**Background**

A small workshop builds robotic hands to order, mostly for university laboratories that study grasping. Each customer has a different arm and wants a five-fingered hand that bolts to it and works. The hand must handle tools and household objects made for people. It is used indoors, in dry, clean rooms, by staff who also repair it. About 20 hands a year are planned.

**Goals**

- Four fingers and an opposing thumb. Each swings sideways, bends at the knuckle and bends at the middle joint on separate commands.
- Swing of at least 30° each way with the finger straight. Knuckle and middle joint bend from straight to at least 80°.
- From open hand to fist within 3 s, unloaded.
- A bent finger presses with 34 N at its tip.
- Four hooked fingers carry 18 kg.
- Each fingertip reports force and torque in all directions, up to 34 N.
- With the power off, a person can push the fingers open.
- A damaged finger can be replaced as a unit with hand tools.

**Constraints**

- Arm face: ISO 9409-1-50-4-M6, with four M6 threads on a 50 mm circle, a 63 mm outside register and a 6 mm dowel. Nothing else of the arm may be used or altered.
- One cable from the arm: M8 A-coded plug with four female contacts, carrying 12 V and a CAN bus. The supply gives 24 W.
- Mass no more than 1.1 kg, since it comes off the arm's payload.
- Length from the arm's face to the longest straight fingertip no more than 310 mm.
- Width across the four straight fingers no more than 125 mm, so that the hand gets at ordinary handles.

**Design reasoning**

**What the fingers must bear**

Fingertip force and hook load set the drives. On a straight finger the pad lies 92 mm from the knuckle (44 + 26 + 22), so every newton there costs 0.092 N m. The hook puts 18 × 9.81 / 4 = 44 N on each middle phalanx.

**Fifteen drives in a palm**

1. *The drives go in the palm.* Tendons from a forearm would need room on the arm, and only its flange is ours. Motors in the joints lose on torque: an 8 mm motor with a 16:1 gearhead gives 1.1 × 16 = 17.6 mN m, and the hook alone asks 44 N × 13 mm = 570 mN m of a middle joint.

2. *Each motor turns a 4 mm ball screw with 1 mm lead.* The ideal force is 17.6 mN m × 2π / 1 mm = 110 N; with 0.72 for losses, 80 N remain at stall. Speed is 11,500 / 16 = 719 rpm, or 12 mm/s. A plain thread would be cheaper to fit, but its friction would lock the fingers when the power is off.

3. *Three drives stand in a triangle.* A slider is 11.6 mm wide. Three abreast take 35 mm, and four such fingers 139 mm, over the 125 allowed. With two in front, 12 mm apart, and one 14.9 mm behind, modules stand at a pitch of 27 mm.

4. *The thumb's module lies under the others.* A fifth module in the row would make it 138 mm wide. The thumb lies on its back on a tongue of the palm, and its motors run in under the middle finger. That finger stands 20 mm higher, or its motors would run into the thumb's drives.

**Knuckle: two drives share both motions**

5. *The front sliders move together to bend the knuckle, and oppositely to swing it.* One drive for each motion would be simpler to control, but would halve the bending force. Together they give 2 × 80 N × 13.5 mm = 2.16 N m with the finger straight, and about 1.25 N m in swing.

6. *The knuckle yoke swings in two bearings, 12 mm apart.* Three stalled drives pull with 240 N, 13 mm ahead of the front row. That row gets 240 × 25 / 12 = 500 N and the rear one 260 N, against static ratings of 710 N (F688A) and 350 N (F694ZZ).

7. *Long carriages on 3 mm rails take the sliders' tilting.* With the finger swung past 30° a front carriage would pass its full rating, so the controllers then hold that slider to 70 N.

**Bending beyond the knuckle**

8. *The rear slider bends the middle joint.* Its rod passes through the knuckle to a bell crank, and a crossed four-bar takes the motion on. A second one makes the end joint follow, which saves five motors. The slider's lever on the middle joint peaks at about 20 mm and falls to 9 mm at 90° with the knuckle straight: 80 N × 9 mm = 0.72 N m there.

9. *Stainless 303 for frame, yoke and proximal phalanx; aluminium 6061-T6 for the links beyond.* The frame's bars are only 2.5 to 2.7 mm thick and need steel's stiffness. The bridge between the proximal phalanx's cheeks sees an estimated 330 to 380 MPa when a stalled swing twists it; the bar yields at 400, and 6061 would yield first. That is too close for an estimate, and repeated stalls may crack it: before release the bridge has to be thicker or the swing's stall current lower, and its fatigue worked out. The finger's pivots are ground stainless pins in greased bronze.

**Feeling with the fingertip**

10. *A capacitive six-axis sensor sits behind each tip.* Three spokes and a narrow ring, cut from a 15 mm disc of 7075-T6, carry the hub 0.05 mm above electrodes on a small board. Strain gauges would need bonding by hand on 0.9 mm webs. A 1.2 mm silicone skin covers a printed core.

**Foot of the screw**

11. *Two flanged MF93 bearings take the thrust both ways.* The 45 N that a motor bears for good is about a quarter of their static rating of 190 N, a usual axial limit for such small bearings. The 80 N at stall go past it, and are to be tested; the maker's axial rating has to cover them as well, or the foot needs a thrust bearing. A lock nut clamps their inner rings over a 0.2 mm shim. An Oldham coupling passes torque only and takes up 0.2 mm between the axes, so the gearhead gets hardly any side load.

**Wires that bend with the fingers**

12. *Two boards lie behind the palm wall and three are stacked in the bottom cover.* Fifteen motor leads end at the motor board, and one flexible circuit per finger goes on to the stack. Each 1.8 mm sensor lead runs down its finger to a wave of slack on the frame. The four fingers' leads have 37 mm there and use up to 34.

**Making twenty a year**

- Frame, plates, sliders, phalanges and links: milled from bar or plate, so no tooling is needed. Inside corners carry cutter radii.
- Yoke, sensor body and arm attachment: turned, then milled. Pins and bushes: turned; the pins are ground as well.
- Palm, covers and fingertip cores: printed in PA12. Seats have 0.3 mm of play a side. Flanged aluminium limiters, bedded in epoxy, let the finger screws clamp metal only.
- Fingertip skins: moulded in silicone.
- Bought: gear motors with encoders, ball screws, rails, bearings, rod ends, studs, connector and screws.

**Assembly**

1. Fit the yoke and its bearings in the frame.
2. Build each slider with its rail, screw, nut and rod.
3. Bond the bushes, then pin crank, links, phalanges and fingertip together.
4. Pin the rear slider's rod to the finger, bring both to the frame, screw the rear rail on and pin the knuckle. Then screw the front rails on, and the front rods to the crank's shaft.
5. Add the bearing plate, shims and lock nuts, then the motor plate with motors and couplings.
6. Run the sliders down and bond the nuts there, which aligns screw and guide.
7. Slide the modules into the palm, thumb first, screw them on, and fit the motor board behind them.
8. Stack the boards in the bottom cover, plug the circuits in, and fit the palm.
9. Plug in behind the palm, close the back cover and fit the arm attachment.

To replace an upright finger, take off the back cover and the motor board, free the leads, undo two M2.5 screws and draw the module out upward.

**Check against the brief**

- *Separate motions:* met, three drives a finger. Whether the thumb's pad reaches each finger's isn't shown, and has to be worked out.
- *Swing 30°:* met, 35° with the finger straight. The rod ends' tilt narrows it to 18° at 45° of knuckle bend and 11° at 84°. Toward a neighbour, a finger swings that far only if the neighbour makes way.
- *Bend 80°:* met, 90° at both joints.
- *Fist in 3 s:* met unloaded. The front sliders travel 27 mm for 90° (2.3 s), and the rear one has 29 mm in all (2.4 s).
- *34 N at the tip:* missed over the range. About 35 N is estimated with the knuckle at 45° and the middle joint at 80°. Straight, with the middle joint on its stop, it is 2.16 / 0.092 = 23.5 N, in a flat pinch about 14 N, and at worst 10.5 N. These are stall forces, allowed for 2 s; 56% is available for good. Gearing up the flat pinch to 34 N would stretch the fist to 34 / 14 × 2.4 s = 5.8 s, so the buyer must say whether 34 N for 2 s in a well-bent finger will do. The 35 N estimated there are only 3% more, and have to be measured.
- *18 kg hook:* missed as a steady load. At mid-phalanx 44 N × 13 mm = 0.57 N m. With the knuckle straight and the middle joint at 90°, that joint gives 0.72 N m at stall, but 45 N × 9 mm = 0.41 N m for good. Steadily that holds about 31 N a finger at mid-phalanx, or 12.7 kg on four. Past 2 s, or when the power fails, 18 kg would drop. The four fingers' rear drives need brakes that close without current, hold 44 N × 13 / 9 = 64 N at the slider with a margin, and slip under a person's push; their room, mass and current have to be worked out, and the foot bearings tested at that steady load.
- *Force sensing:* to be tested. The spring has no overload stop. It sets at an estimated 200 N, so a knock's load has to be worked out, and a stop added if it is higher.
- *Pushing open by hand:* to be tested, with the brakes closed; nothing else in the drive locks.
- *Finger replacement:* to be tested. An upright finger is held by two screws, but its sensor lead's bonded sleeve has to be peeled out of the back cover. The thumb also needs the bottom cover off.
- *Arm face and plug:* met, with four 6.6 mm holes on a 50 mm circle, a 63 mm recess, a 6 mm dowel hole and a four-pin M8 inlet. The arm attachment has to be bolted to the arm before the hand is clamped in it, since the hand covers the M6 screws.
- *24 W:* missed until the main controller caps the current, which isn't in the model yet. All motors stalled at once would take 15 × 0.13 A × 12 V = 23.4 W, and with 0.8 W for electronics 24.2 W. The controller therefore has to hold the motors' sum to 1.9 A: 1.9 × 12 + 0.8 = 23.6 W, for 3% less force when all stall. What the open brakes draw will have to come off the 1.9 A.
- *1.1 kg:* missed. Five fingers at an estimated 192 g and 305 g for the rest make 1.27 kg. Steel frames and full-size drives are the price of the forces above. Can the buyer's arm spare 0.17 kg more, plus the brakes?
- *Length 310 mm:* met, 280 mm without the brakes, which may add up to 30 mm.
- *Width 125 mm:* met, 111 mm over the rod screws.

The printed palm is the other weak spot: an estimated 24 N on a straight middle finger moves its tip 2.7 mm, which the motor encoders don't see. The buyer has to say whether that will do, or the wall must be thicker; its creep under 18 kg is still to be worked out.

The model that follows doesn't have the brakes yet. I won't release it until they are in, have held 18 kg with the power cut and still let a person push the fingers open, the bridge bears repeated stalls, the controller caps the current, and the buyer has answered on force, mass and the palm's give.

design.py (build123d, millimetres) builds the pieces and their assembly, and ends with product, the parts list, where each made piece names the folder of its shop programs. Its other words: bodies: what moves as one, the first standing still; joins: how the copies of a body hold; joints: a tree, each at 0 in the pose drawn; loops: pins that close a linkage; couples: gears, screws, belts and cables; cables: drawn only; order: each copy with the way it comes from, and how far; show: about six seconds of the product at work; stands: false if it is held, hung or bolted down; mounted: what a wall, door or bench holds; yearly: how many are made in a year; spec: the ratings, loads, sizes and flows of such a product; drives: what moves each axis; tools: tool points with their payload. Part 1 of 3:

FILE: design.py
"""ILDA hand: five linkage-driven fingers, fifteen ball-screw drives in the palm."""

import functools
from collections import defaultdict
from math import atan2, cos, degrees, dist, hypot, radians, sin, sqrt, tan

from build123d import *


# ---------------------------------------------------------------- finger module
# Origin at the knuckle's centre; x across, y toward the back of the hand, z along the straight finger.
MODULE_HALF = 11.5
SCREW_X, FRONT_Y, REAR_Y = 6, -8, 6.9  # the three drives stand in a triangle, the rear one clear of the third rod's lean
DRIVES = {"left": (-SCREW_X, FRONT_Y), "right": (SCREW_X, FRONT_Y), "rear": (0, REAR_Y)}
PITCHES = {1.6: 0.35, 2: 0.4, 2.5: 0.45, 3: 0.5, 4: 0.7, 5.5: 0.5}
LEAD_IN = 0.3

FRAME_FOOT, FRAME_TOP, FRAME_TAIL, DECK_Z = -55, -10.3, -91, -11.5
RAIL_SEAT, SPINE_Y, BACK_Y = 3.5, 17.5, 20
CHANNEL_HALF, SPINE_HALF, BAR_BACK = 6.4, 4, 6.2
WINDOW_Z, WINDOW_R = (-51, -13.5), 2.2
TAIL_HALF, TAIL_RELIEF = 8, 2.2  # the tail's root is relieved so that the plates seat
FLANGE_Y, TAIL_FLANGES = 12.5, [(0, -74), (2.5, -83)]  # the tail is a channel, whose flanges step down: set-back and lower end
TAIL_WINDOWS = [(-68, -59.5), (-82.5, -75.5)]  # in its web, as wide as the spine
HEAD_D, HEAD_Y, HEAD_END, NECK_HALF = 13, 12, 26, 4.5
HEAD_RING_D, HEAD_RING_END = 18.5, 16  # round the front row of the bearing
MOUNT_Z = (-72, -86)  # two M2.5 to the palm piece
PLATE_SCREWS = [(-9, 10), (9, 10)]

RAIL_X, RAIL_W, RAIL_H, RAIL_TOP = 8.6, 3, 2.6, -8.5  # miniature guide size 3, tapped from below at a pitch of 10
REAR_RAIL_Z = DECK_Z - RAIL_TOP  # the rear rail stands lower, under the knuckle's housing
RAIL_TAPPED_Z = [-46 + 10 * k for k in range(4)]
RAIL_SCREW_Z, RAIL_GRIP, RAIL_EDGE_H, REAR_EDGE_Z = [RAIL_TAPPED_Z[k] for k in (0, 2, 3)], 1.8, 0.5, (-46, -19)
STOPPER_X, STOPPER_T = 9.6, 1.2  # over each front rail, outside the yoke's swing
BLOCK_W, GUIDE_H, BLOCK_GAP = 8, 4, 1
# All carriages are the long kind, with static moments of 1.3 N m in pitch and yaw and 1.0 in roll. At stall a rear one gets 0.9 in pitch; a front one 0.44 in pitch,
# and with the swing up to 0.19 in yaw and 0.32 in roll at 20 degrees, 0.35 and 0.46 at 35. The shares add up to the whole rating only past 30 degrees,
# where the controllers hold a front slider to 70 N
BLOCK_L, BLOCK_SCREW_D, BLOCK_SCREW_Z = 15.3, 2, (3.4, 8.9)  # the screws' heights above a slider's foot

PLATE_FRONT, BEARING_PLATE_T, BOSS_D, BOSS_H = -13.5, 3, 10.8, 1
GREASE_HOLE_D, GREASE_HOLE_Z = 1.2, 1.2  # in the plate's front edge, between each front drive's pair of bearings
COVER_HOLE_D, COVER_HOLE_TAPPED = 1.6, 2.5  # in the middle of both plates' front edges, for the palm cover
PLATE_RELIEFS, PLATE_RELIEF_D = [(side * (TAIL_HALF - 0.8), FLANGE_Y + 0.8) for side in (-1, 1)], 2.6
MOTOR_PLATE_T, LEG_H, LEG_Y = 2.5, 9.5, (5.5, 12)
MOTOR_FACE = FRAME_FOOT - BEARING_PLATE_T - LEG_H - MOTOR_PLATE_T
MOTOR_D, GEARHEAD_L, MOTOR_L, ENCODER_L = 8, 10, 16, 6
MOTOR_SEAMS = (GEARHEAD_L + 4.5, GEARHEAD_L)
NOSE_D, NOSE_L, SHAFT_D, SHAFT_L, SHAFT_FLAT = 5.5, 2.3, 1.5, 5.5, 0.55  # M5.5 x 0.5 nose
FOOT_BORE, FOOT_OD, FOOT_W, FLANGE_D, FLANGE_T, FOOT_RACE = 3, 9, 2.5, 10.2, 0.6, 4.8  # MF93, static rating 190 N
SHOULDER_Z, FOOT_STACK = FRAME_FOOT + FLANGE_T, BEARING_PLATE_T + BOSS_H + 2 * FLANGE_T
SHIM_D, SHIM_T = 5, round(FOOT_STACK - 2 * FOOT_W, 2)  # between the inner rings; picked in steps of 0.01 to leave the pair without end play
SCREW_D, SCREW_LEAD, SCREW_L, SCREW_COLLAR = 4, 1, 43, (4.6, 0.5)
LOCK_D, LOCK_L, JOURNAL_L, STUB_D = 2.5, 1.7, 9.7, 2  # the screw's foot: journal, thread of the lock nut, and a stub that is ground to a blade
NUT_D, NUT_L, NUT_FLAT, NUT_FLAT_FROM, BOND_GAP = 9, 10, 3.3, 4.2, 0.05
COUPLING_D, COUPLING_SMALL_D, COUPLING_L, COUPLING_STEP = 6, 5.2, 5.7, 2.8
COUPLING_SCREW_Z, COUPLING_Z = 1.4, MOTOR_FACE + MOTOR_PLATE_T + 0.3
BLADE_T, SLOT_PLAY, FLOAT = 1, 0.05, 0.2  # Oldham coupling: blade and prongs slide in the disc, and so take up 0.2 between the axes
PRONG_R, PRONG_H = 2.1, 1.5

SLIDER_HALF, SLIDER_FRONT = 5.8, 8.5  # about its screw
SLIDERS = {"front": (1, 17), "rear": (2.6, 19.5)}  # the floor under the nut, and the lower ball, above the slider's foot
FORK_R, NOTCH_DEPTH, NOTCH_R, FORK_PLAY = 2.5, 4, 1.6, 0.1
LOW_BALL_X, REAR_BALL_Y = 6.5, 0.5
REAR_FORK_HALF, REAR_FORK_R = 4.2, 2.3
SCREW_WALL, SCREW_WAY_D = 1.3, 5.5
NUT_SCREW_D, NUT_SCREW_END = 4, -2  # its core hole lets the carriage's upper screw through
FEED_HOLE, FEED_HOLE_DEPTH = (4.4, 9.6), 3.2  # in a front slider's outer side: the nut's seat is fed with retaining compound here

BALL_D, BALL_W, BALL_NECK, BALL_COLLAR = 4.8, 5.6, 2.6, 4
EYE_D, EYE_W, ROD_END_L, SHANK_D, SHANK_FROM, ROD_END_TAPPED = 6.4, 2.2, 10, 4.4, 4.3, 5.4
THIN_NUTS = {2: (4, 1), 2.5: (5, 1.25)}  # across flats, and height
KNUCKLE_STUD, PULL_STUD = 12, 14  # M2 studs; a thin nut locks each end once the eyes stand in line
KNUCKLE_ROD = 2 * ROD_END_L + 2.5
CLEVIS_W, CLEVIS_T, CLEVIS_L, CLEVIS_SLOT, CLEVIS_BASE = 4, 4.8, 6.5, 2.1, 3.6
CROSS_L, PULL_ROD = 4.7, 23.5  # between the universal joint's two pins, and from there to the rear ball

# The knuckle's double row is an F688A (710 N static) in front of an F694ZZ (350 N), 12 mm apart. In a wrap grasp all three drives stall and pull with 240 N;
# the rows then get 500 and 260 N
FRONT_ROW, REAR_ROW = (16, 4, 18, 1, 10.1), (11, 4, 12.5, 1, 5.9)  # outside, width, flange, its thickness, inner ring
FRONT_BORE, FRONT_SHOULDER_D, REAR_BORE, REAR_SHOULDER_D = 8, 9.6, 4, 5.6
KNUCKLE_Y, CAP_Y = HEAD_Y - FRONT_ROW[3], HEAD_END + REAR_ROW[3]
JOURNAL_END = CAP_Y - 0.2
CAP_D, CAP_T, CAP_NOSE, CAP_HOLE_D = 9, 1, 0.2, 2.7
YOKE_INNER, YOKE_OUTER, YOKE_R, YOKE_Y = 9.1, 11.4, 3.5, (8, 10.6)
EAR_R, YOKE_ROOT_R, JOURNAL_TAPPED = 3, 2, 5
YOKE_BLEND_R, YOKE_BEVEL = 4.2, 1.6  # beside its boss; and under its ears, clear of the rails at full swing
KNUCKLE_PIN_D, KNUCKLE_BUSH_D, BUSH_FLANGE_T = 3, 4, 0.5  # the flanges leave the phalanx 0.2 of end play in its yoke

# Pivots as (y, z) from their own link's first pivot, with the finger straight.
CRANK_AT = (-13.5, 13.5)  # also the upper balls: the knuckle triangle leans 45 degrees
CRANK_IN, CRANK_OUT, CRANK_KNEE = (18.5, 8), (8, 3.5), (14, 11.5)
CRANK_HEEL, STOP_PLAY = 3.8, 0.1  # its flat lands on the bridge just past straight
OVER_TRAVEL = 2  # degrees from the end of a range to its stop
HEEL_Y, HEEL_Z = 10.2, (6, 13)  # the phalanx's heel lands on the yoke when the knuckle goes past straight
SPUR_L, SPUR_W = 6.4, 3  # the middle phalanx's spur lands on the follower's shaft when its joint goes past square
MIDDLE_LUG, FIXED_PIN, END_LUG = (-5.2, 5.6), (4, 4), (-5.8, 1.5)
LENGTHS = {"": (44, 26), "little": (31, 21.5), "thumb": (44, 33)}  # proximal and middle phalanx
PIN_D, LONG_D = 2, 2.5
PIN_PLAY, PRESS_FIT = 0.03, 0.02  # pins and shafts are ground under size, to run in bronze and slip through the rod ends' balls; their heads are ground over size
PINS = {  # size, length, and length of the head that is pressed into the fork's nearer cheek
    "Crank pin": (PIN_D, 5.4, 1.3), "Clevis pin": (PIN_D, 4.6, 1.2), "End pin": (PIN_D, 7.4, 2.2), "Rear pin": (PIN_D, 8.2, 1.2), "Long pin": (PIN_D, 11, 2), "Knuckle pin": (KNUCKLE_PIN_D, 4.9, 2.3)}
LINK_T, LINK_W, EYE_R, SLOT_W = 2.5, 2.2, 2.1, 2.6
BUSH_GAP = 0.03  # a bush is turned under its seat and set with retaining compound, so that its reamed bore keeps its size
LINK_BUSH_D, HUB_BUSH_D, CRANK_BUSH_D = 3, 3.5, 5
BUSHED_EYE_R, BUSHED_HUB_R, CRANK_HUB_R = 2.4, 2.6, 3.3
LINK_HOLE_D, LINK_HOLE_PITCH, LINK_HOLE_FROM = 1.2, 3.5, 7
FOLLOWER_HUB_X = 3.6  # it floats on its shaft, so it has room and chamfered rims to pass between the middle phalanx's cheeks
CRANK_W, HUB_R, CRANK_SHAFT_D = 5.6, 3, 4
CRANK_SLOT, CRANK_SLOT_R, CRANK_FORK = (CRANK_HUB_R, 11.4), 1.25, 16  # solid between the coupler link's slot and the cross's fork, against the third rod's side pull
BUSHES = {"Link bush": (PIN_D, LINK_BUSH_D, LINK_T), "Hub bush": (LONG_D, HUB_BUSH_D, LINK_T), "Crank bush": (CRANK_SHAFT_D, CRANK_BUSH_D, CRANK_W)}  # bore, seat, length
EAR_X, SIDE_X, HUB_X = (2.9, 5.2), (6.5, 8), 8.5
HUB_BEVEL = (0.9, 1.2)  # inside each hub, clear of the rear rod at full swing
BRIDGE_Y, BRIDGE_UNDER, BRIDGE_RELIEF = (-10, -7), 19.8, 2.2
BRIDGES = {"": (-13, 25, 8), "little": (-14, 23.2, 4)}  # the bridge takes a side load's twist from cheek to cheek: its front, its top, and the webs' run beyond it
COUPLER_WAY = (1.6, -9)  # the bridge stands out over the ears, and is notched for the coupler link: half width and floor
STUD_D, STUD_H, COVER_STUDS = 2.4, 0.7, (0.47, 0.77)  # for the finger covers, as parts of the length
CRANK_SHAFT_L = 2 * EAR_X[1] + 0.1  # its ends stand proud of the ears, and are the upper balls' seats
UP_BALL_X = (CRANK_SHAFT_L + BALL_W) / 2
MIDDLE_X, MIDDLE_HUB_X, MIDDLE_R = (3.9, 5.6), 6.4, 2.4
LUG_TOP, LUG_Z, LUG_SLOT_TO = -2.9, (2, 12.6), 8.7
FOLLOWER_WAY = (1.6, -3.4, 11.3)  # a step in the little finger's lug, where its follower link dips: half width, floor and start
CLIP_GROOVE, CLIP_D, CLIP_T, CLIP_LAND = 1.5, 4, 0.4, 0.6
SHAFTS = {"Long shaft": (LONG_D, SIDE_X), "Short shaft": (PIN_D, MIDDLE_X)}  # size, and the cheeks that hold it

SEAT_Z, SEAT_T, SENSOR_D, SENSOR_T = 4, 2.7, 15, 3
END_EAR_X = 3.8
SENSOR_HUB_D, SENSOR_STEP_D, SLIT_W, SPRING_W = 7.6, 6.2, 1.1, 0.9  # the spring is a ring between two slits
SENSOR_FOOT_W, SPOKE_W, HUB_GROOVE_H, HUB_GROOVE_R = 3, 1.6, 0.5, (1.6, 4.2)
SENSOR_SCREW_R, SENSOR_SCREW_ANGLES = 6.2, (90, 210, 330)  # one in each foot
POST_D, POST_H, POST_FLATS, POST_TAPPED = 5, 3.5, 4, 4.6
TIP_BOARD_D, TIP_BOARD_T = 14.4, 0.8
TIP_BOARD_FLAT, TIP_BOARD_NOTCH, KEY_H, ELECTRODE_GAP, TIP_ROOM_D, TIP_ROOM_H = 6.4, 1.7, 0.5, 0.05, 9, 1.6
TIP_BOARD_TURN, KEY_ANGLE = 120, 30  # the key clocks the board, with its solder lands over the lead's hole
LEAD_HOLE, LEAD_HOLE_D, LEAD_D, SLEEVE_Z = (-1.5, 3.65), 2.4, 1.8, (SEAT_Z - 2, SEAT_Z + 1)
SKIN_Z, SKIN_T, CORE_SEAT = SEAT_Z + SEAT_T + TIP_BOARD_T + SENSOR_T + 0.4, 1.2, 7.5
LIP_W, LIP_H = 0.6, 1.2  # the skin's lip, which hooks under the core
TIP_ROWS = [(0, 8.7, -8.5, 8.5), (5, 8.7, -8.5, 8.5), (10, 8.7, -8.3, 8.5), (14, 8.5, -6.8, 8.4), (17.2, 7.7, -3.9, 8), (19, 6.3, -1.2, 7.2), (19.6, 4.6, 0.6, 6)]  # height, half width, pad side, nail side

# ---------------------------------------------------------------- palm and base
FINGER_PITCH, KNUCKLE_AT, MIDDLE_RISE, FAN, FAN_Z = 27, (-3, 160.5), 20, 2, -60
THUMB_AT, THUMB_OUT, THUMB_UP = (-25.5, -59, 67), 13, 7
DISC_D, DISC_H, SOCKET_D, SOCKET_H = 86, 11, 70, 7
FLANGE_PCD, FLANGE_PILOT, FLANGE_RECESS, FLANGE_BORE = 50, 63, 1.5, 31.5  # ISO 9409-1-50-4-M6
RIM_SCREW_Z, RIM_SCREW_ANGLES, RIM_SINK = 7.4, (25, 115, 205), 3.8  # three of four places: the hand goes on one way round only
CLAMP_SLIT, CLAMP_SEAT, CLAMP_Y, CLAMP_Z, CLAMP_TAPPED = 0.6, (11.5, -36), -39, 7.8, 9.5  # the rim is slit in front, and a screw draws it on to the spigot
CLAMP_NOTCH_R, CLAMP_ROOT_Y = 3, -22  # so far a second slit frees the rim from the floor
SPIGOT_PLAY, SPIGOT_LANDS = 0.2, [(270, 16), *[(angle, 8) for angle in RIM_SCREW_ANGLES[:2]]]  # lands fill the socket under the clamp's jaws and opposite them: angle and width
PALM_Z, PALM_HALF, PALM_FRONT = (43, 53), 52.5, -22
WALL_Y, WALL_TOP, WALL_HALF, TAB_ROOT_R = (KNUCKLE_AT[0] + BACK_Y, KNUCKLE_AT[0] + BACK_Y + 5), 95, 50.5, 5
BACKING_Y, BACKING_HALF, FOOTING_Y, FOOTING_HALF, FOOTING_Z = 24.5, 49.5, 26.5, 39.5, (52, 69.5)  # the wall is thicker under the back cover
PRINT_PLAY, PRINT_LEAD_IN = 0.3, 0.8  # on each side of what goes into a printed seat
RIB_Y, RIB_TOP, RIB_HALF = -2, MOTOR_FACE - 3, 33  # ribs stand between the rear motors, up to the plate screws, and guide each tail by its edges
EDGE_RIB_H, LEDGE_H = 2.5, 3  # along the outer tails, and under each tail's end
TONGUE_SIDES, TONGUE_TIP, TONGUE_R = (-15, 16.5), 13, 9
TONGUE_KNEE, TONGUE_END, TONGUE_RISE = -52, -80, (9, 3.5)  # its underside and top turn up beyond the bottom cover
LIP_X, LIP_TOP, LIP_SCREW_Y, LIP_SCREW_Z = 49, 51, (-13, 12), 46.5
REBATE_X = LIP_X - PRINT_PLAY
FOOT_X, FOOT_Y, FOOT_D, FOOT_H = 35, 36.5, 9, 4  # two feet behind the wall are screwed to the bottom cover's rim
BUTTRESS_X, BUTTRESS_TOP = (33, FOOTING_HALF), 58
# The screws that carry fingers and palm clamp metal only: each draws a flanged limiter down on a steel tail or a brass insert. The limiter is bedded in epoxy,
# which takes up the print's scatter; the 184 N that a fingertip asks of its lower screw press on the plastic with 4 MPa
LIMITER_D, LIMITER_BORE, LIMITER_T, LIMITER_PLAY, BED = 4, 2.7, 1, 0.2, 0.15
LIMITERS = {"Long limiter": (9, 5.5), "Short limiter": (6.5, 3)}  # flange and length
COVER_WALL, COVER_ROOF, CUP_WALL, CUP_FLOOR = 1.5, 2, 3, 2.5
CUP_ROWS = [(DISC_H, 38.5, -35, 37.5, 14, 30), (27, 42.5, -39, 40.5, 16, 30), (PALM_Z[0], 44, -43, 42, 17, 28)]  # height, half width, front, back, corner radii
BULGE_Y, BULGE_R, COVER_EDGE = 46, 23, 3
PORT_X, PORT_H, PORT_R = (14, 27), 6, 2  # the opening in the back cover's lower edge
COVER_SCREWS = [(-44, 27.5), (44, 27.5)]
SOCKET_AT, SOCKET_DEPTH, SOCKET_NOSE, SOCKET_PIN_R = (12, 40, 21), 13, 10, 1.75
SOCKET_FLATS, SOCKET_NUT_FLATS, SPANNER_D = 13, 12, 20  # its nut is captive, and a box spanner turns its flange from outside
STACK_X, STACK_Y, STACK_Z, STACK_GAP, BOARD_T = (-33, 33), (-31, 22), 16, 6, 1.2
STACK_SCREWS = [(x, y) for x in (-29, 29) for y in (-27, 18)]
FLEX_SOCKETS = {"index": (-33, 6), "middle": (-17.5, 22), "thumb": (3, 22), "ring": (17, 22), "little": (33, 6)}  # mouths on the link board
SUPPLY_SOCKET_X, SUPPLY_SOCKET_Y, BUS_SOCKET_X = 11, 15, 21.5  # on the main board
MOTOR_BOARD_X, MOTOR_BOARD_Z, MOTOR_BOARD_Y = (-48, 48), (70.5, 94.5), WALL_Y[1] + 3
MOTOR_BOARD_SCREWS, MOTOR_BOARD_SLOT = [(-44.5, 81.5), (44.5, 81.5), (0, 76)], ((-18, -9), (78.9, 82.1))
HIGH_ROW, LOW_ROW = 91, 85.2
MOTOR_SOCKETS = {  # x and z of each finger's left, right and rear motor socket
    "index": ((-35, LOW_ROW), (-25, LOW_ROW), (-35, HIGH_ROW)), "middle": ((-25, HIGH_ROW), (-5, HIGH_ROW), (-15, HIGH_ROW)), "ring": ((15, LOW_ROW), (25, HIGH_ROW), (15, HIGH_ROW)),
    "little": ((25, LOW_ROW), (35, LOW_ROW), (35, HIGH_ROW)), "thumb": ((5, LOW_ROW), (-5, LOW_ROW), (5, HIGH_ROW))}
FLEX_X = {"index": -36, "middle": -22, "thumb": 11, "ring": 25, "little": 39}
FLEX_LANES = {**FLEX_X, "index": -30.5, "middle": -25, "thumb": 7.3, "little": 30.5}  # between the motor leads and the buttresses
SENSOR_BOARD_X, SENSOR_BOARD_Z, SENSOR_BOARD_Y = (-30, 30), (71, 86), 40.2
SENSOR_BOARD_SCREWS = [(-26.5, 81.5), (26.5, 81.5)]
SENSOR_SOCKET_X = {"index": -18, "middle": -2, "ring": 9, "little": 18, "thumb": -20}  # the thumb's is on the lower edge

# name: lengths, then swing, knuckle bend and middle joint as the hand stands
FINGERS = {"index": ("", -10, 0, 63), "middle": ("", 0, 6, 77), "ring": ("", 0, 4, 74), "little": ("little", 6, 5, 55), "thumb": ("thumb", 6, 14, 33)}
SWING_RANGE, BEND_RANGE, MIDDLE_RANGE = 35, 90, 90

UP = (Align.CENTER, Align.CENTER, Align.MIN)
X, Y, Z = Vector(1, 0, 0), Vector(0, 1, 0), Vector(0, 0, 1)


# ---------------------------------------------------------------- modelling helpers
def block(x, y, z, mode=Mode.ADD):
    """A box between two limits on each axis."""
    with Locations((min(x), min(y), min(z))):
        Box(abs(x[1] - x[0]), abs(y[1] - y[0]), abs(z[1] - z[0]), align=Align.MIN, mode=mode)


def post(at, way, d, length, mode=Mode.ADD):
    with Locations(Plane(at, z_dir=way)):
        Cylinder(d / 2, length, align=UP, mode=mode)


def bore(at, way, d, depth, lead_in=0.0):
    post(at, way, d, depth, Mode.SUBTRACT)
    if lead_in:
        with Locations(Plane(at, z_dir=way)):
            Cone(d / 2 + lead_in, d / 2, lead_in, align=UP, mode=Mode.SUBTRACT)


def tapped(at, way, d, depth, drilled):
    """A blind thread, with its core hole running on."""
    bore(at, way, d, depth)
    bore(at, way, d - PITCHES[d], drilled)


def patch(u, v, r=0.0):
    """A rectangle between limits, with round corners."""
    with BuildSketch() as sketch:
        with Locations((sum(u) / 2, sum(v) / 2)):
            RectangleRounded(abs(u[1] - u[0]), abs(v[1] - v[0]), r) if r else Rectangle(abs(u[1] - u[0]), abs(v[1] - v[0]))
    return sketch.sketch


def belt(*discs):
    """The outline drawn taut round discs (centre, radius), which are listed anticlockwise."""
    runs = []
    for (a, ra), (b, rb) in zip(discs, discs[1:] + discs[:1]):
        lean = atan2(b[1] - a[1], b[0] - a[0]) - atan2(sqrt(dist(a, b) ** 2 - (ra - rb) ** 2), ra - rb)
        runs.append([(p[0] + r * cos(lean), p[1] + r * sin(lean)) for p, r in ((a, ra), (b, rb))])
    with BuildSketch() as sketch:
        with BuildLine():
            for (start, end), (following, _) in zip(runs, runs[1:] + runs[:1]):
                TangentArc(end, following, tangent=Line(start, end) % 1)
        make_face()
    return sketch.sketch


def outline(*corners):
    """A polygon of corners (u, v) or (u, v, radius)."""
    with BuildSketch() as sketch:
        with BuildLine():
            Polyline([c[:2] for c in corners], close=True)
        make_face()
        for u, v, r in (c for c in corners if len(c) == 3):
            fillet(sketch.vertices().sort_by_distance((u, v))[0], r)
    return sketch.sketch


def symmetric(*corners, about=0):
    """An outline from the corners of its right half, which are listed upward."""
    return outline(*[(about + u, *rest) for u, *rest in corners], *[(about - u, *rest) for u, *rest in reversed(corners)])


def across(sketch, x0, x1, mode=Mode.ADD):
    """Extrudes a (y, z) sketch between two x."""
    extrude(Plane.YZ.offset(x0) * sketch, abs(x1 - x0), dir=X * (x1 - x0), mode=mode)


def through(sketch, y0, y1, mode=Mode.ADD):
    """Extrudes an (x, z) sketch between two y."""
    extrude(Plane.XZ.offset(-y0) * sketch, abs(y1 - y0), dir=Y * (y1 - y0), mode=mode)


def raised(sketch, z0, z1, mode=Mode.ADD):
    extrude(Plane.XY.offset(z0) * sketch, abs(z1 - z0), dir=Z * (z1 - z0), mode=mode)


def turned(*points):
    """Revolves a half section of (diameter, z) about the z axis."""
    revolve(Plane.XZ * outline(*[(d / 2, z) for d, z in points]), Axis.Z)


def cross_hole(at, half, d, lead_in=LEAD_IN):
    """A pivot's hole along x, led in from both sides."""
    for side in (-1, 1):
        bore((side * half, *at), X * -side, d, half, lead_in)


def make_eye(r, thick):
    """A disc whose chamfered rims lead it into its fork."""
    with BuildPart() as disc:
        Cylinder(r, thick)
        chamfer(disc.edges().filter_by(GeomType.CIRCLE), LEAD_IN)
    return disc.part


def eye(z, r, d):
    """A link's eye, led in on the side that its pin comes from."""
    add(Plane((0, 0, z), z_dir=X) * make_eye(r, LINK_T))
    bore((LINK_T / 2, 0, z), -X, d, LINK_T, LEAD_IN)


def hexagon(at, way, flats, length, mode=Mode.ADD):
    with BuildSketch(mode=Mode.PRIVATE) as sketch:
        RegularPolygon(flats / 2, 6, major_radius=False)
    extrude(Plane(at, x_dir=X, z_dir=way) * sketch.sketch, length, mode=mode)


def plus(a, b):
    return (a[0] + b[0], a[1] + b[1])


def swung(p, angle):
    a = radians(angle)
    return (p[0] * cos(a) - p[1] * sin(a), p[0] * sin(a) + p[1] * cos(a))


def heading(a, b):
    return degrees(atan2(b[1] - a[1], b[0] - a[0]))


def meet(a, ra, b, rb):
    """Where two circles cross, to the right of the line from a to b."""
    along = (ra**2 - rb**2 + dist(a, b) ** 2) / (2 * dist(a, b))
    return plus(a, swung((along, -sqrt(ra**2 - along**2)), heading(a, b)))


def coupler_length(kind):
    return dist(plus(CRANK_AT, CRANK_OUT), plus((0, LENGTHS[kind][0]), MIDDLE_LUG))


def follower_length(kind):
    return dist(FIXED_PIN, plus((0, LENGTHS[kind][1]), END_LUG))


# ---------------------------------------------------------------- drive module
FRONT_RAIL_HOLES = [(side * RAIL_X, RAIL_SEAT, z) for side in (-1, 1) for z in RAIL_SCREW_Z]
REAR_RAIL_HOLES = [(0, SPINE_Y, REAR_RAIL_Z + z) for z in RAIL_SCREW_Z]
FRONT_SEAT_L = FRONT_ROW[1] - FRONT_ROW[3] + 0.1
FRONT_DRIVES = [DRIVES["left"], DRIVES["right"]]


def head_outline():
    """The knuckle's housing, on its neck."""
    with BuildSketch() as head:
        Circle(HEAD_D / 2)
        add(patch((-NECK_HALF, NECK_HALF), (FRAME_TOP, 0)))
        add(patch((-MODULE_HALF, MODULE_HALF), (DECK_Z, FRAME_TOP)))
        fillet(head.vertices().filter_by(lambda v: abs(abs(v.X) - NECK_HALF) < 0.01), WINDOW_R)
    return head.sketch


def ring_outline():
    """The ring round the front bearing, blended into the deck."""
    z = FRAME_TOP + WINDOW_R
    x = sqrt((HEAD_RING_D / 2 + WINDOW_R) ** 2 - z**2)
    with BuildSketch() as ring:
        Circle(HEAD_RING_D / 2)
        add(outline((-x, DECK_Z), (x, DECK_Z), (x, z), (0, 0), (-x, z)))
        with Locations((-x, z), (x, z)):
            Circle(WINDOW_R, mode=Mode.SUBTRACT)
    return ring.sketch


def make_frame():
    with BuildPart() as frame:
        block((-MODULE_HALF, MODULE_HALF), (RAIL_SEAT, BACK_Y), (FRAME_FOOT, FRAME_TOP))
        through(symmetric((TAIL_HALF, FRAME_TAIL, WINDOW_R), (TAIL_HALF, FRAME_FOOT)), SPINE_Y, BACK_Y)
        for set_back, end in TAIL_FLANGES:
            block((-TAIL_HALF, TAIL_HALF), (FLANGE_Y + set_back, SPINE_Y), (end, FRAME_FOOT))
        for side in (-1, 1):
            inner, outer, root, top = side * STOPPER_X, side * MODULE_HALF, side * CHANNEL_HALF, RAIL_TOP + STOPPER_T
            through(outline((root, DECK_Z), (outer, DECK_Z), (outer, top), (inner, top), (inner, FRAME_TOP, WINDOW_R), (root, FRAME_TOP)), RAIL_SEAT, BAR_BACK)
            block((inner, outer), (RAIL_SEAT - RAIL_H, RAIL_SEAT), (RAIL_TOP, top))  # stopper
            block((side * (RAIL_X + RAIL_W / 2), side * MODULE_HALF), (RAIL_SEAT - RAIL_EDGE_H, RAIL_SEAT), (FRAME_FOOT, REAR_EDGE_Z[1] + 3))  # the rail's reference edge
            through(patch((side * SPINE_HALF, side * 2 * MODULE_HALF), WINDOW_Z, WINDOW_R), BAR_BACK, BACK_Y, Mode.SUBTRACT)
            bore((side * (TAIL_HALF + TAIL_RELIEF / 2), FLANGE_Y, FRAME_FOOT), Y, TAIL_RELIEF, BACK_Y - FLANGE_Y)
        through(patch((-CHANNEL_HALF, CHANNEL_HALF), (FRAME_TAIL, DECK_Z), WINDOW_R), RAIL_SEAT, SPINE_Y, Mode.SUBTRACT)
        for window in TAIL_WINDOWS:
            through(patch((-SPINE_HALF, SPINE_HALF), window, WINDOW_R), SPINE_Y, BACK_Y, Mode.SUBTRACT)
        block((-CHANNEL_HALF, CHANNEL_HALF), (RAIL_SEAT, HEAD_Y), (FRAME_FOOT, FRAME_TOP), Mode.SUBTRACT)
        block((RAIL_W / 2, SPINE_HALF), (SPINE_Y - RAIL_EDGE_H, SPINE_Y), REAR_EDGE_Z)  # the rear rail's reference edge
        through(ring_outline(), HEAD_Y, HEAD_RING_END)
        through(head_outline(), HEAD_RING_END, BACK_Y)
        post((0, BACK_Y, 0), Y, HEAD_D, HEAD_END - BACK_Y)
        bore((0, HEAD_END, 0), -Y, REAR_ROW[0], HEAD_END - HEAD_Y, LEAD_IN)
        bore((0, HEAD_Y, 0), Y, FRONT_ROW[0], FRONT_SEAT_L, LEAD_IN)
        for x, y, z in FRONT_RAIL_HOLES + REAR_RAIL_HOLES:
            bore((x, y, z), Y, 1.8, RAIL_GRIP)
            bore((x, y + RAIL_GRIP, z), Y, 2.6, 1)
        for z in MOUNT_Z:
            bore((0, BACK_Y, z), -Y, 2.5, BACK_Y - SPINE_Y)
        for x, y in PLATE_SCREWS:
            bore((x, y, FRAME_FOOT), Z, 2, WINDOW_Z[0] - FRAME_FOOT + 1)
    return frame.part


def plate_outline():
    """Both plates embrace the frame's tail, which locates and clocks them."""
    with BuildSketch() as sketch:
        add(patch((-MODULE_HALF, MODULE_HALF), (PLATE_FRONT, BACK_Y), 1))
        add(patch((-TAIL_HALF - 0.03, TAIL_HALF + 0.03), (FLANGE_Y, 2 * BACK_Y)), mode=Mode.SUBTRACT)
        with Locations(*PLATE_RELIEFS):
            Circle(PLATE_RELIEF_D / 2, mode=Mode.SUBTRACT)
    return sketch.sketch


def make_bearing_plate():
    with BuildPart() as plate:
        raised(plate_outline(), 0, BEARING_PLATE_T)
        for x, y in DRIVES.values():
            post((x, y, 0), -Z, BOSS_D, BOSS_H)
            bore((x, y, -BOSS_H), Z, FOOT_OD, BEARING_PLATE_T, LEAD_IN)
            bore((x, y, BEARING_PLATE_T), -Z, FOOT_OD, BEARING_PLATE_T, LEAD_IN)
        for x, y in FRONT_DRIVES:
            bore((x, PLATE_FRONT, GREASE_HOLE_Z), Y, GREASE_HOLE_D, y - PLATE_FRONT)
        tapped((0, PLATE_FRONT, BEARING_PLATE_T / 2), Y, COVER_HOLE_D, COVER_HOLE_TAPPED, COVER_HOLE_TAPPED + 1)
        for x, y in PLATE_SCREWS:
            bore((x, y, 0), Z, 2.2, BEARING_PLATE_T)
    return plate.part


def make_motor_plate():
    with BuildPart() as plate:
        raised(plate_outline(), 0, MOTOR_PLATE_T)
        for side in (-1, 1):
            raised(patch((side * CHANNEL_HALF, side * MODULE_HALF), LEG_Y, 1), MOTOR_PLATE_T, MOTOR_PLATE_T + LEG_H)
        for x, y in DRIVES.values():
            bore((x, y, 0), Z, NOSE_D, MOTOR_PLATE_T)
        for x, y in FRONT_DRIVES:  # set screws in the front edge lock the motors' noses
            bore((x, PLATE_FRONT, MOTOR_PLATE_T / 2), Y, 1.6, y - PLATE_FRONT)
        tapped((0, PLATE_FRONT, MOTOR_PLATE_T / 2), Y, COVER_HOLE_D, COVER_HOLE_TAPPED, COVER_HOLE_TAPPED + 1)
        for x, y in PLATE_SCREWS:
            bore((x, y, 0), Z, 2.2, MOTOR_PLATE_T + LEG_H)
    return plate.part


def make_gear_motor():
    d = MOTOR_D
    seams = [point for depth in MOTOR_SEAMS for point in ((d, -depth - 0.2), (d - 0.4, -depth), (d, 0.2 - depth))]
    with BuildPart() as case:
        turned((0, -GEARHEAD_L - MOTOR_L), (d, -GEARHEAD_L - MOTOR_L), *seams, (d, 0), (NOSE_D, 0), (NOSE_D, NOSE_L), (SHAFT_D + 0.06, NOSE_L), (SHAFT_D + 0.06, -3), (0, -3))
    return case.part


def make_encoder():
    with BuildPart() as cap:
        post((0, 0, -GEARHEAD_L - MOTOR_L), -Z, MOTOR_D, ENCODER_L)
        chamfer(cap.faces().sort_by(Axis.Z)[0].edges(), 0.6)
    return cap.part


def make_motor_shaft():
    with BuildPart() as shaft:
        post((0, 0, -2.95), Z, SHAFT_D, SHAFT_L + 2.95)
        block((-1, 1), (-1, -SHAFT_FLAT), (SHAFT_L - 3, SHAFT_L), Mode.SUBTRACT)
    return shaft.part


def make_coupling():
    """The hub on the motor's shaft, with two prongs for the disc."""
    top = COUPLING_STEP + PRONG_H
    with BuildPart() as coupling:
        turned((0, 0), (COUPLING_SMALL_D - 0.4, 0), (COUPLING_SMALL_D, 0.2), (COUPLING_SMALL_D, COUPLING_STEP - 0.6), (COUPLING_D, COUPLING_STEP - 0.2), (COUPLING_D, top), (0, top))
        bore((0, 0, 0), Z, SHAFT_D, top, LEAD_IN)
        bore((0, 0, top), -Z, 2 * PRONG_R, PRONG_H)
        for side in (-1, 1):
            block((side * BLADE_T / 2, side * COUPLING_D), (-COUPLING_D, COUPLING_D), (COUPLING_STEP, top), Mode.SUBTRACT)
        bore((0, -COUPLING_D, COUPLING_SCREW_Z), Y, 1.6, 2 * COUPLING_D)
    return coupling.part


DISC_T, BLADE_SLOT_L, NOTCH_FROM = COUPLING_L - COUPLING_STEP, STUB_D + FLOAT, PRONG_R - FLOAT - 0.1


def make_coupling_disc():
    """It floats between hub and screw, and passes torque only: the screw's blade slides along its slot, the hub's prongs across that in its notches."""
    width = BLADE_T + SLOT_PLAY
    with BuildPart() as disc:
        with BuildSketch():
            Circle(COUPLING_D / 2)
            SlotCenterToCenter(BLADE_SLOT_L, width, mode=Mode.SUBTRACT)
            with PolarLocations(NOTCH_FROM + COUPLING_D / 2, 2, 90):
                SlotCenterToCenter(COUPLING_D, width, mode=Mode.SUBTRACT)
        extrude(amount=DISC_T)
        chamfer(disc.faces().sort_by(Axis.Z)[-1].inner_wires()[0].edges(), LEAD_IN)
    return disc.part


def make_ball_screw():
    """Its lock nut clamps the foot bearings' inner rings and their shim against its collar, past the balls; the pair takes its thrust both ways."""
    (collar, collar_h), seat, stub = SCREW_COLLAR, 0.4 - FOOT_STACK, -FOOT_STACK - LOCK_L
    with BuildPart() as screw:
        turned((0, -JOURNAL_L), (STUB_D - 2 * LEAD_IN, -JOURNAL_L), (STUB_D, LEAD_IN - JOURNAL_L), (STUB_D, stub), (LOCK_D, stub + 0.25), (LOCK_D, seat), (FOOT_BORE, seat + 0.25), (FOOT_BORE, 0),
               (collar, 0), (collar, collar_h), (SCREW_D, collar_h), (SCREW_D, SCREW_L - 0.4), (SCREW_D - 0.8, SCREW_L), (0, SCREW_L))
        for side in (-1, 1):
            block((-STUB_D, STUB_D), (side * BLADE_T / 2, side * STUB_D), (-JOURNAL_L, stub), Mode.SUBTRACT)
    return screw.part


def make_ball_nut():
    with BuildPart() as nut:
        turned((SCREW_D + 0.06, 0), (NUT_D - 1, 0), (NUT_D, 0.5), (NUT_D, NUT_L), (SCREW_D + 0.06, NUT_L))
        block((-NUT_D, NUT_D), (-NUT_D, -NUT_FLAT), (NUT_FLAT_FROM, NUT_L), Mode.SUBTRACT)  # seat of the set screw
    return nut.part


def flanged_ring(outside, width, flange, face, race):
    """A flanged bearing's outer ring, with its balls; the flange's seat lies on z = 0."""
    inside, land, back = race + 0.06, outside - 2, face - width
    turned((inside, back + 0.15), (land, back + 0.15), (land, back), (outside, back), (outside, 0), (flange, 0), (flange, face), (land, face), (land, face - 0.15), (inside, face - 0.15))


def make_foot_bearing_outer():
    with BuildPart() as ring:
        flanged_ring(FOOT_OD, FOOT_W, FLANGE_D, FLANGE_T, FOOT_RACE)
    return ring.part


def make_foot_bearing_inner():
    with BuildPart() as ring:
        turned((FOOT_BORE, FLANGE_T - FOOT_W), (FOOT_RACE, FLANGE_T - FOOT_W), (FOOT_RACE, FLANGE_T), (FOOT_BORE, FLANGE_T))
    return ring.part


def rail_section(play):
    half, waist = RAIL_W / 2 + play, RAIL_W / 2 + play - 0.35
    side = [(half, 0), (half, -1.3), (waist, -1.65), (half, -2), (half, -RAIL_H - play)]
    return outline(*side, *[(-x, y) for x, y in reversed(side)])


def make_rail():
    """Its underside lies on y = 0."""
    with BuildPart() as rail:
        raised(rail_section(0), FRAME_FOOT, RAIL_TOP)
        for z in RAIL_TAPPED_Z:
            bore((0, 0, z), -Y, 1.6, RAIL_H)
    return rail.part


BLOCK_ENDS = [(sum(BLOCK_SCREW_Z) + side * BLOCK_L) / 2 for side in (-1, 1)]


def make_rail_block():
    with BuildPart() as carriage:
        block((-BLOCK_W / 2, BLOCK_W / 2), (-GUIDE_H, -BLOCK_GAP), BLOCK_ENDS)
        raised(rail_section(0.03), *BLOCK_ENDS, Mode.SUBTRACT)
        for z in BLOCK_SCREW_Z:
            bore((0, -GUIDE_H, z), Y, BLOCK_SCREW_D, GUIDE_H - RAIL_H)
    return carriage.part


FRONT_BACK = RAIL_SEAT - GUIDE_H - FRONT_Y  # from a slider's screw to its guide block
REAR_BACK = SPINE_Y - GUIDE_H - REAR_Y
FRONT_BALL = (LOW_BALL_X - SCREW_X, CRANK_AT[0] - FRONT_Y)
REAR_BALL = (0, REAR_BALL_Y - REAR_Y)
NUT_SEAT_D = NUT_D + 2 * BOND_GAP


def slider_height(row):
    return SLIDERS[row][0] + NUT_L + 0.5


def ball_fork(row, ball, r, half, corner):
    """The fork of the lower rod end, on top of a slider."""
    (x, y), up, low = ball, SLIDERS[row][1], slider_height(row)
    across(outline((y - r[0], low), (y + r[1], low), (y + r[1], up + r[1], corner), (y - r[0], up + r[1], corner)), -half, half)
    gap = (BALL_W + FORK_PLAY) / 2
    notch = symmetric((gap, up - NOTCH_DEPTH, NOTCH_R), (gap, up + r[1] - LEAD_IN), (gap + LEAD_IN, up + r[1]), about=x)
    through(notch, y - r[0], y + r[1], Mode.SUBTRACT)
    cross_hole((y, up), half, PIN_D)


def nut_seat_and_screws(row, x, front, back):
    """The nut goes in from above, and bears on the floor in a grip. It is bonded where its screw holds it, run down to the bearings"""
    (floor, up), top, d = SLIDERS[row], slider_height(row), NUT_SCREW_D
    bore((0, 0, floor), Z, NUT_SEAT_D, 2 * up)
    bore((0, 0, 0), Z, SCREW_WAY_D, floor)
    revolve(Plane.XZ * outline((0, top - LEAD_IN), (NUT_SEAT_D / 2, top - LEAD_IN), (NUT_SEAT_D / 2 + LEAD_IN, top), (0, top)), Axis.Z, 180, mode=Mode.SUBTRACT)
    for z in BLOCK_SCREW_Z:
        bore((x, front, z), Y, d - PITCHES[d], back - SCREW_WALL - front)
        bore((x, front, z), Y, BLOCK_SCREW_D + 0.1, back - front)
    bore((x, front, BLOCK_SCREW_Z[1]), Y, d, NUT_SCREW_END - front)


def make_right_slider():
    inner, top = RAIL_X - BLOCK_W / 2 - SCREW_X + 0.2, slider_height("front")
    with BuildPart() as slider:
        block((-SLIDER_HALF, SLIDER_HALF), (-SLIDER_FRONT, 0), (0, top))
        post((0, 0, 0), Z, 2 * SLIDER_HALF, top)
        block((inner, SLIDER_HALF), (0, FRONT_BACK), (0, top))
        ball_fork("front", FRONT_BALL, (SLIDER_FRONT + FRONT_BALL[1], FORK_R), SLIDER_HALF, FORK_R)
        nut_seat_and_screws("front", RAIL_X - SCREW_X, -SLIDER_FRONT, FRONT_BACK)
        tapped((SLIDER_HALF, *FEED_HOLE), -X, 2, FEED_HOLE_DEPTH, FEED_HOLE_DEPTH + 1.5)
    return slider.part


def make_left_slider():
    with BuildPart() as slider:
        add(mirror(make_right_slider(), Plane.YZ, mode=Mode.PRIVATE))
    return slider.part


REAR_FRONT = REAR_BALL[1] - REAR_FORK_R


def make_rear_slider():
    top = slider_height("rear")
    with BuildPart() as slider:
        post((0, 0, 0), Z, 2 * SLIDER_HALF, top)
        block((-SLIDER_HALF, SLIDER_HALF), (0, REAR_BACK), (0, top))
        block((-REAR_FORK_HALF, REAR_FORK_HALF), (REAR_FRONT, 0), (0, top))
        ball_fork("rear", REAR_BALL, (REAR_FORK_R, REAR_FORK_R), REAR_FORK_HALF, 2)
        nut_seat_and_screws("rear", 0, REAR_FRONT, REAR_BACK)
    return slider.part


# ---------------------------------------------------------------- rods
def make_rod_end():
    with BuildPart() as housing:
        post((-EYE_W / 2, 0, 0), X, EYE_D, EYE_W)
        block((-EYE_W / 2, EYE_W / 2), (-1.8, 1.8), (0, SHANK_FROM))
        turned((0, SHANK_FROM - 0.6), (SHANK_D - 1.4, SHANK_FROM - 0.6), (SHANK_D, SHANK_FROM + 0.2), (SHANK_D, ROD_END_L), (0, ROD_END_L))
        Sphere(BALL_D / 2 + 0.02, rotation=(0, 90, 0), mode=Mode.SUBTRACT)
        bore((0, 0, ROD_END_L), -Z, 2, ROD_END_TAPPED)
    return housing.part


def make_rod_end_ball():
    """Its cones carry its two flanges; its bore lies on the x axis."""
    half, neck = BALL_W / 2, sqrt(BALL_D**2 - BALL_NECK**2) / 2
    with BuildPart() as ball:
        Sphere(BALL_D / 2, rotation=(0, 90, 0))
        revolve(symmetric((half, 0), (half, BALL_COLLAR / 2 - 0.1), (half - 0.1, BALL_COLLAR / 2), (half - 0.25, BALL_COLLAR / 2), (neck - 0.05, BALL_NECK / 2 - 0.05)), Axis.X)
        cross_hole((0, 0), half, PIN_D, 0.1)
    return ball.part


def make_stud(length):
    with BuildPart() as stud:
        turned((0, -length), (1.5, -length), (2, 0.25 - length), (2, 0), (0, 0))
    return stud.part


def make_clevis():
    """The lower fork of the universal joint; its pin lies on the y axis."""
    half = CLEVIS_W / 2
    with BuildPart() as clevis:
        through(outline((-half, -CLEVIS_BASE), (half, -CLEVIS_BASE), (half, half, half - 0.1), (-half, half, half - 0.1)), -CLEVIS_T / 2, CLEVIS_T / 2)
        post((0, 0, -CLEVIS_BASE), -Z, CLEVIS_W - 0.2, CLEVIS_L - CLEVIS_BASE)
        block((-half, half), (-CLEVIS_SLOT / 2, CLEVIS_SLOT / 2), (-half - 0.3, half), Mode.SUBTRACT)
        across(symmetric((CLEVIS_SLOT / 2, half - LEAD_IN), (CLEVIS_SLOT / 2 + LEAD_IN, half)), -half, half, Mode.SUBTRACT)
        for side in (-1, 1):
            bore((0, side * CLEVIS_T / 2, 0), Y * -side, PIN_D, CLEVIS_T / 2, LEAD_IN)
        bore((0, 0, -CLEVIS_L), Z, 2, CLEVIS_L - half)
    return clevis.part


def make_cross():
    """The universal joint's middle piece: two eyes at right angles."""
    half, thick = CLEVIS_W / 2, CLEVIS_SLOT - 0.1
    with BuildPart() as cross:
        block((-LINK_T / 2, LINK_T / 2), (-thick / 2, thick / 2), (-CROSS_L, 0))
        eye(0, EYE_R, PIN_D)
        post((0, -thick / 2, -CROSS_L), Y, 2 * half, thick)
        bore((0, thick / 2, -CROSS_L), -Y, PIN_D, thick, LEAD_IN)
    return cross.part


# ---------------------------------------------------------------- knuckle and finger
FRONT_SEAT_END, REAR_SHOULDER_Y = KNUCKLE_Y + FRONT_ROW[1], CAP_Y - REAR_ROW[1]
JOURNAL = [  # diameter and y, from its end: each inner ring has a shoulder of its own, so that the cap's screw doesn't load the balls
    (REAR_BORE - 2 * LEAD_IN, JOURNAL_END), (REAR_BORE, JOURNAL_END - LEAD_IN), (REAR_BORE, REAR_SHOULDER_Y), (REAR_SHOULDER_D, REAR_SHOULDER_Y), (REAR_SHOULDER_D, FRONT_SEAT_END + 2),
    (FRONT_BORE - BUSH_GAP, FRONT_SEAT_END), (FRONT_BORE - BUSH_GAP, KNUCKLE_Y), (FRONT_SHOULDER_D, KNUCKLE_Y), (FRONT_SHOULDER_D, YOKE_Y[1])]

def make_yoke():
    with BuildPart() as yoke:
        with BuildSketch(mode=Mode.PRIVATE) as back_view:
            add(symmetric((YOKE_OUTER - YOKE_BEVEL, -YOKE_R), (YOKE_OUTER, YOKE_BEVEL - YOKE_R), (YOKE_OUTER, YOKE_R)))
            Circle(FRONT_SHOULDER_D / 2)
            fillet(back_view.vertices().filter_by(lambda v: abs(v.X) < FRONT_SHOULDER_D / 2), YOKE_BLEND_R)
        through(back_view.sketch, -YOKE_R, YOKE_Y[1])
        raised(patch((-YOKE_INNER, YOKE_INNER), (-3 * YOKE_R, YOKE_Y[0]), YOKE_ROOT_R), -FRONT_SHOULDER_D, FRONT_SHOULDER_D, Mode.SUBTRACT)
        for side in (-1, 1):
            corner = outline((-YOKE_R, 0), (-YOKE_R, side * YOKE_R, EAR_R), (0, side * YOKE_R), (0, side * 2 * YOKE_R), (-2 * YOKE_R, side * 2 * YOKE_R), (-2 * YOKE_R, 0))
            across(corner, -YOKE_OUTER, YOKE_OUTER, Mode.SUBTRACT)
        revolve(outline((0, JOURNAL_END), *[(d / 2, y) for d, y in JOURNAL], (0, YOKE_Y[1])), Axis.Y)
        cross_hole((0, 0), YOKE_OUTER, KNUCKLE_PIN_D)
        tapped((0, JOURNAL_END, 0), -Y, 2.5, JOURNAL_TAPPED, JOURNAL_TAPPED + 1)
    return yoke.part


def make_knuckle_bearing_outer(row):
    with BuildPart() as ring:
        flanged_ring(*row)
    return ring.part


def make_knuckle_bearing_inner(row, journal):
    _, width, _, face, race = row
    return make_sleeve(race, journal, face - width, face)


def make_bearing_cap():
    """It clamps the rear inner ring against its shoulder on the yoke, and turns with it."""
    with BuildPart() as cap:
        turned((CAP_HOLE_D, 0), (REAR_SHOULDER_D, 0), (REAR_SHOULDER_D, CAP_NOSE), (CAP_D, CAP_NOSE), (CAP_D, CAP_T - 0.3), (CAP_D - 0.6, CAP_T), (CAP_HOLE_D, CAP_T))
    return cap.part


def make_knuckle_bush():
    """Its flange is the thrust face toward the yoke."""
    d, length = KNUCKLE_BUSH_D - BUSH_GAP, HUB_X - SIDE_X[0]
    with BuildPart() as bush:
        turned((0, -length), (d - 0.3, -length), (d, 0.15 - length), (d, 0), (2 * HUB_R, 0), (2 * HUB_R, BUSH_FLANGE_T), (0, BUSH_FLANGE_T))
        bore((0, 0, BUSH_FLANGE_T), -Z, KNUCKLE_PIN_D, length + BUSH_FLANGE_T, LEAD_IN)
    return bush.part


def make_bush(name):
    hole, seat, length = BUSHES[name]
    d, half = seat - BUSH_GAP, length / 2
    with BuildPart() as bush:
        turned((0, -half), (d - 0.3, -half), (d, 0.15 - half), (d, half), (0, half))
        bore((0, 0, half), -Z, hole, length, LEAD_IN)
    return bush.part


def make_link_bush():
    return make_bush("Link bush")


def make_hub_bush():
    return make_bush("Hub bush")


def make_crank_bush():
    return make_bush("Crank bush")


def cover_studs(kind):
    return [(0, round(part * LENGTHS[kind][0])) for part in COVER_STUDS[-2 if kind != "little" else -1 :]]


def make_proximal(kind=""):
    joint = (0, LENGTHS[kind][0])
    low, (front, high, run) = CRANK_AT[1] - HUB_R, BRIDGES[kind]
    with BuildPart() as phalanx:
        for side in (-1, 1):
            inner, outer = side * SIDE_X[0], side * SIDE_X[1]
            across(belt(((0, 0), HUB_R), (joint, HUB_R - 0.3)), inner, outer)
            across(belt((plus(joint, (0, -4)), HUB_R - 0.5), (plus(joint, FIXED_PIN), EYE_R), (joint, HUB_R - 0.3)), inner, outer)
            across(outline((-2, 1), (-2, high + run), (BRIDGE_Y[0], high), (BRIDGE_Y[0], low)), inner, outer)  # web of the knuckle triangle
            sole = [swung((y, YOKE_R), OVER_TRAVEL) for y in (0, HEEL_Y)]
            across(outline(*sole, (sole[1][0], HEEL_Z[0], 1), (0, HEEL_Z[1])), inner, outer)
            post((outer, 0, 0), X * side, 2 * HUB_R, HUB_X - SIDE_X[1])
            through(outline((inner, HUB_BEVEL[1] - HUB_R), (inner, -HUB_R), (inner + side * HUB_BEVEL[0], -HUB_R)), -HUB_R, HUB_R, Mode.SUBTRACT)
            for at in cover_studs(kind):
                post((outer, *at), X * side, STUD_D, STUD_H)
            across(patch((CRANK_AT[0], BRIDGE_Y[0]), (low, CRANK_AT[1] + HUB_R)), side * EAR_X[0], side * EAR_X[1])
            post((side * EAR_X[0], *CRANK_AT), X * side, 2 * HUB_R, EAR_X[1] - EAR_X[0])
        block((-SIDE_X[0], SIDE_X[0]), BRIDGE_Y, (low, high))
        block((-EAR_X[1], EAR_X[1]), (front, BRIDGE_Y[0]), (CRANK_AT[1], high))
        block((-EAR_X[0], EAR_X[0]), (front, BRIDGE_Y[1]), (0, BRIDGE_UNDER), Mode.SUBTRACT)
        block((-COUPLER_WAY[0], COUPLER_WAY[0]), (COUPLER_WAY[1], BRIDGE_Y[1]), (BRIDGE_UNDER, high), Mode.SUBTRACT)
        for side in (-1, 1):  # reliefs, so that the crank's heel lands flat
            bore((side * EAR_X[0], front, BRIDGE_UNDER - BRIDGE_RELIEF / 2), Y, BRIDGE_RELIEF, BRIDGE_Y[1] - front)
        cross_hole((0, 0), HUB_X, KNUCKLE_BUSH_D)
        cross_hole(CRANK_AT, EAR_X[1], CRANK_SHAFT_D)
        cross_hole(joint, SIDE_X[1], LONG_D)
        cross_hole(plus(joint, FIXED_PIN), SIDE_X[1], LONG_D)
    return phalanx.part


def make_little_proximal():
    return make_proximal("little")


def make_crank():
    with BuildPart() as crank:
        hub, r, heel = ((0, 0), CRANK_HUB_R), EYE_R + 0.1, BRIDGE_UNDER - CRANK_AT[1] - STOP_PLAY
        for side_view in (belt(hub, (CRANK_OUT, r)), belt((CRANK_OUT, r), (CRANK_KNEE, r)), belt((CRANK_IN, r), (CRANK_KNEE, r)),
                          outline((0, 0), CRANK_OUT, (CRANK_OUT[0], heel), (CRANK_HEEL, heel, 1), (0, hub[1] - 0.4))):
            across(side_view, -CRANK_W / 2, CRANK_W / 2)
        slot = (-SLOT_W / 2, SLOT_W / 2)
        raised(patch(slot, CRANK_SLOT, CRANK_SLOT_R), -20, 20, Mode.SUBTRACT)
        block(slot, (-CRANK_HUB_R, CRANK_OUT[0]), (CRANK_HUB_R, 20), Mode.SUBTRACT)  # the coupler link swings back over the hub
        block(slot, (CRANK_FORK, 2 * CRANK_IN[0]), (-20, 20), Mode.SUBTRACT)
        cross_hole((0, 0), CRANK_W / 2, CRANK_BUSH_D)
        for at in (CRANK_IN, CRANK_OUT):
            cross_hole(at, CRANK_W / 2, PIN_D)
    return crank.part


def make_crank_shaft():
    """Its head is pressed into one ear; the upper balls are screwed to its ends."""
    with BuildPart() as shaft:
        turned(*pin_outline(CRANK_SHAFT_D, CRANK_SHAFT_L, EAR_X[1] - EAR_X[0], 0.1, 2))
    return shaft.part


def link_bar(length):
    block((-LINK_T / 2, LINK_T / 2), (-LINK_W / 2, LINK_W / 2), (0, length))


def make_coupler(kind=""):
    """From the bell crank to the middle phalanx."""
    with BuildPart() as link:
        link_bar(coupler_length(kind))
        for z in (0, coupler_length(kind)):
            eye(z, BUSHED_EYE_R, LINK_BUSH_D)
    return link.part


def make_little_coupler():
    return make_coupler("little")


def link_holes(kind):
    return [LINK_HOLE_FROM + k * LINK_HOLE_PITCH for k in range(4 if kind != "little" else 3)]


def make_follower(kind=""):
    """From the proximal phalanx to the end link."""
    with BuildPart() as link:
        link_bar(follower_length(kind))
        add(Plane.YZ * make_eye(BUSHED_HUB_R, 2 * FOLLOWER_HUB_X))
        cross_hole((0, 0), FOLLOWER_HUB_X, HUB_BUSH_D)
        eye(follower_length(kind), BUSHED_EYE_R, LINK_BUSH_D)
        for z in link_holes(kind):
            bore((0, -LINK_W / 2, z), Y, LINK_HOLE_D, LINK_W)
    return link.part


def make_little_follower():
    return make_follower("little")


def make_thumb_follower():
    return make_follower("thumb")


def make_middle(kind=""):
    joint = (0, LENGTHS[kind][1])
    with BuildPart() as phalanx:
        across(belt(((0, 0), BUSHED_HUB_R), (joint, MIDDLE_R), (MIDDLE_LUG, MIDDLE_R)), -MIDDLE_X[1], MIDDLE_X[1])
        spur = [(0, -LONG_D / 2), (SPUR_L, -LONG_D / 2), (SPUR_L, -LONG_D / 2 - SPUR_W), (-hypot(*MIDDLE_LUG), -MIDDLE_R + 0.1)]
        face, tip, back, root = (swung(p, heading((0, 0), FIXED_PIN) - MIDDLE_RANGE - OVER_TRAVEL) for p in spur)
        across(outline(face, tip, (*back, 1.5), root, MIDDLE_LUG), -MIDDLE_X[1], MIDDLE_X[1])
        post((-MIDDLE_HUB_X, 0, 0), X, 2 * BUSHED_HUB_R, 2 * MIDDLE_HUB_X)
        room = (-MIDDLE_X[0], MIDDLE_X[0])
        block(room, (LUG_TOP, 10), (-10, 50), Mode.SUBTRACT)
        through(patch(room, (-10, LUG_Z[0]), 1), -10, 10, Mode.SUBTRACT)
        through(patch(room, (LUG_Z[1], 50), 1.5), -10, 10, Mode.SUBTRACT)
        through(patch((-SLOT_W / 2, SLOT_W / 2), (-10, LUG_SLOT_TO), 1), -10, 10, Mode.SUBTRACT)
        if kind == "little":
            half, floor, start = FOLLOWER_WAY
            through(patch((-half, half), (start, joint[1]), 1), floor, LUG_TOP, Mode.SUBTRACT)
        cross_hole((0, 0), MIDDLE_HUB_X, HUB_BUSH_D)
        cross_hole(joint, MIDDLE_X[1], PIN_D)
        cross_hole(MIDDLE_LUG, MIDDLE_X[1], PIN_D)
    return phalanx.part


def make_little_middle():
    return make_middle("little")


def make_thumb_middle():
    return make_middle("thumb")
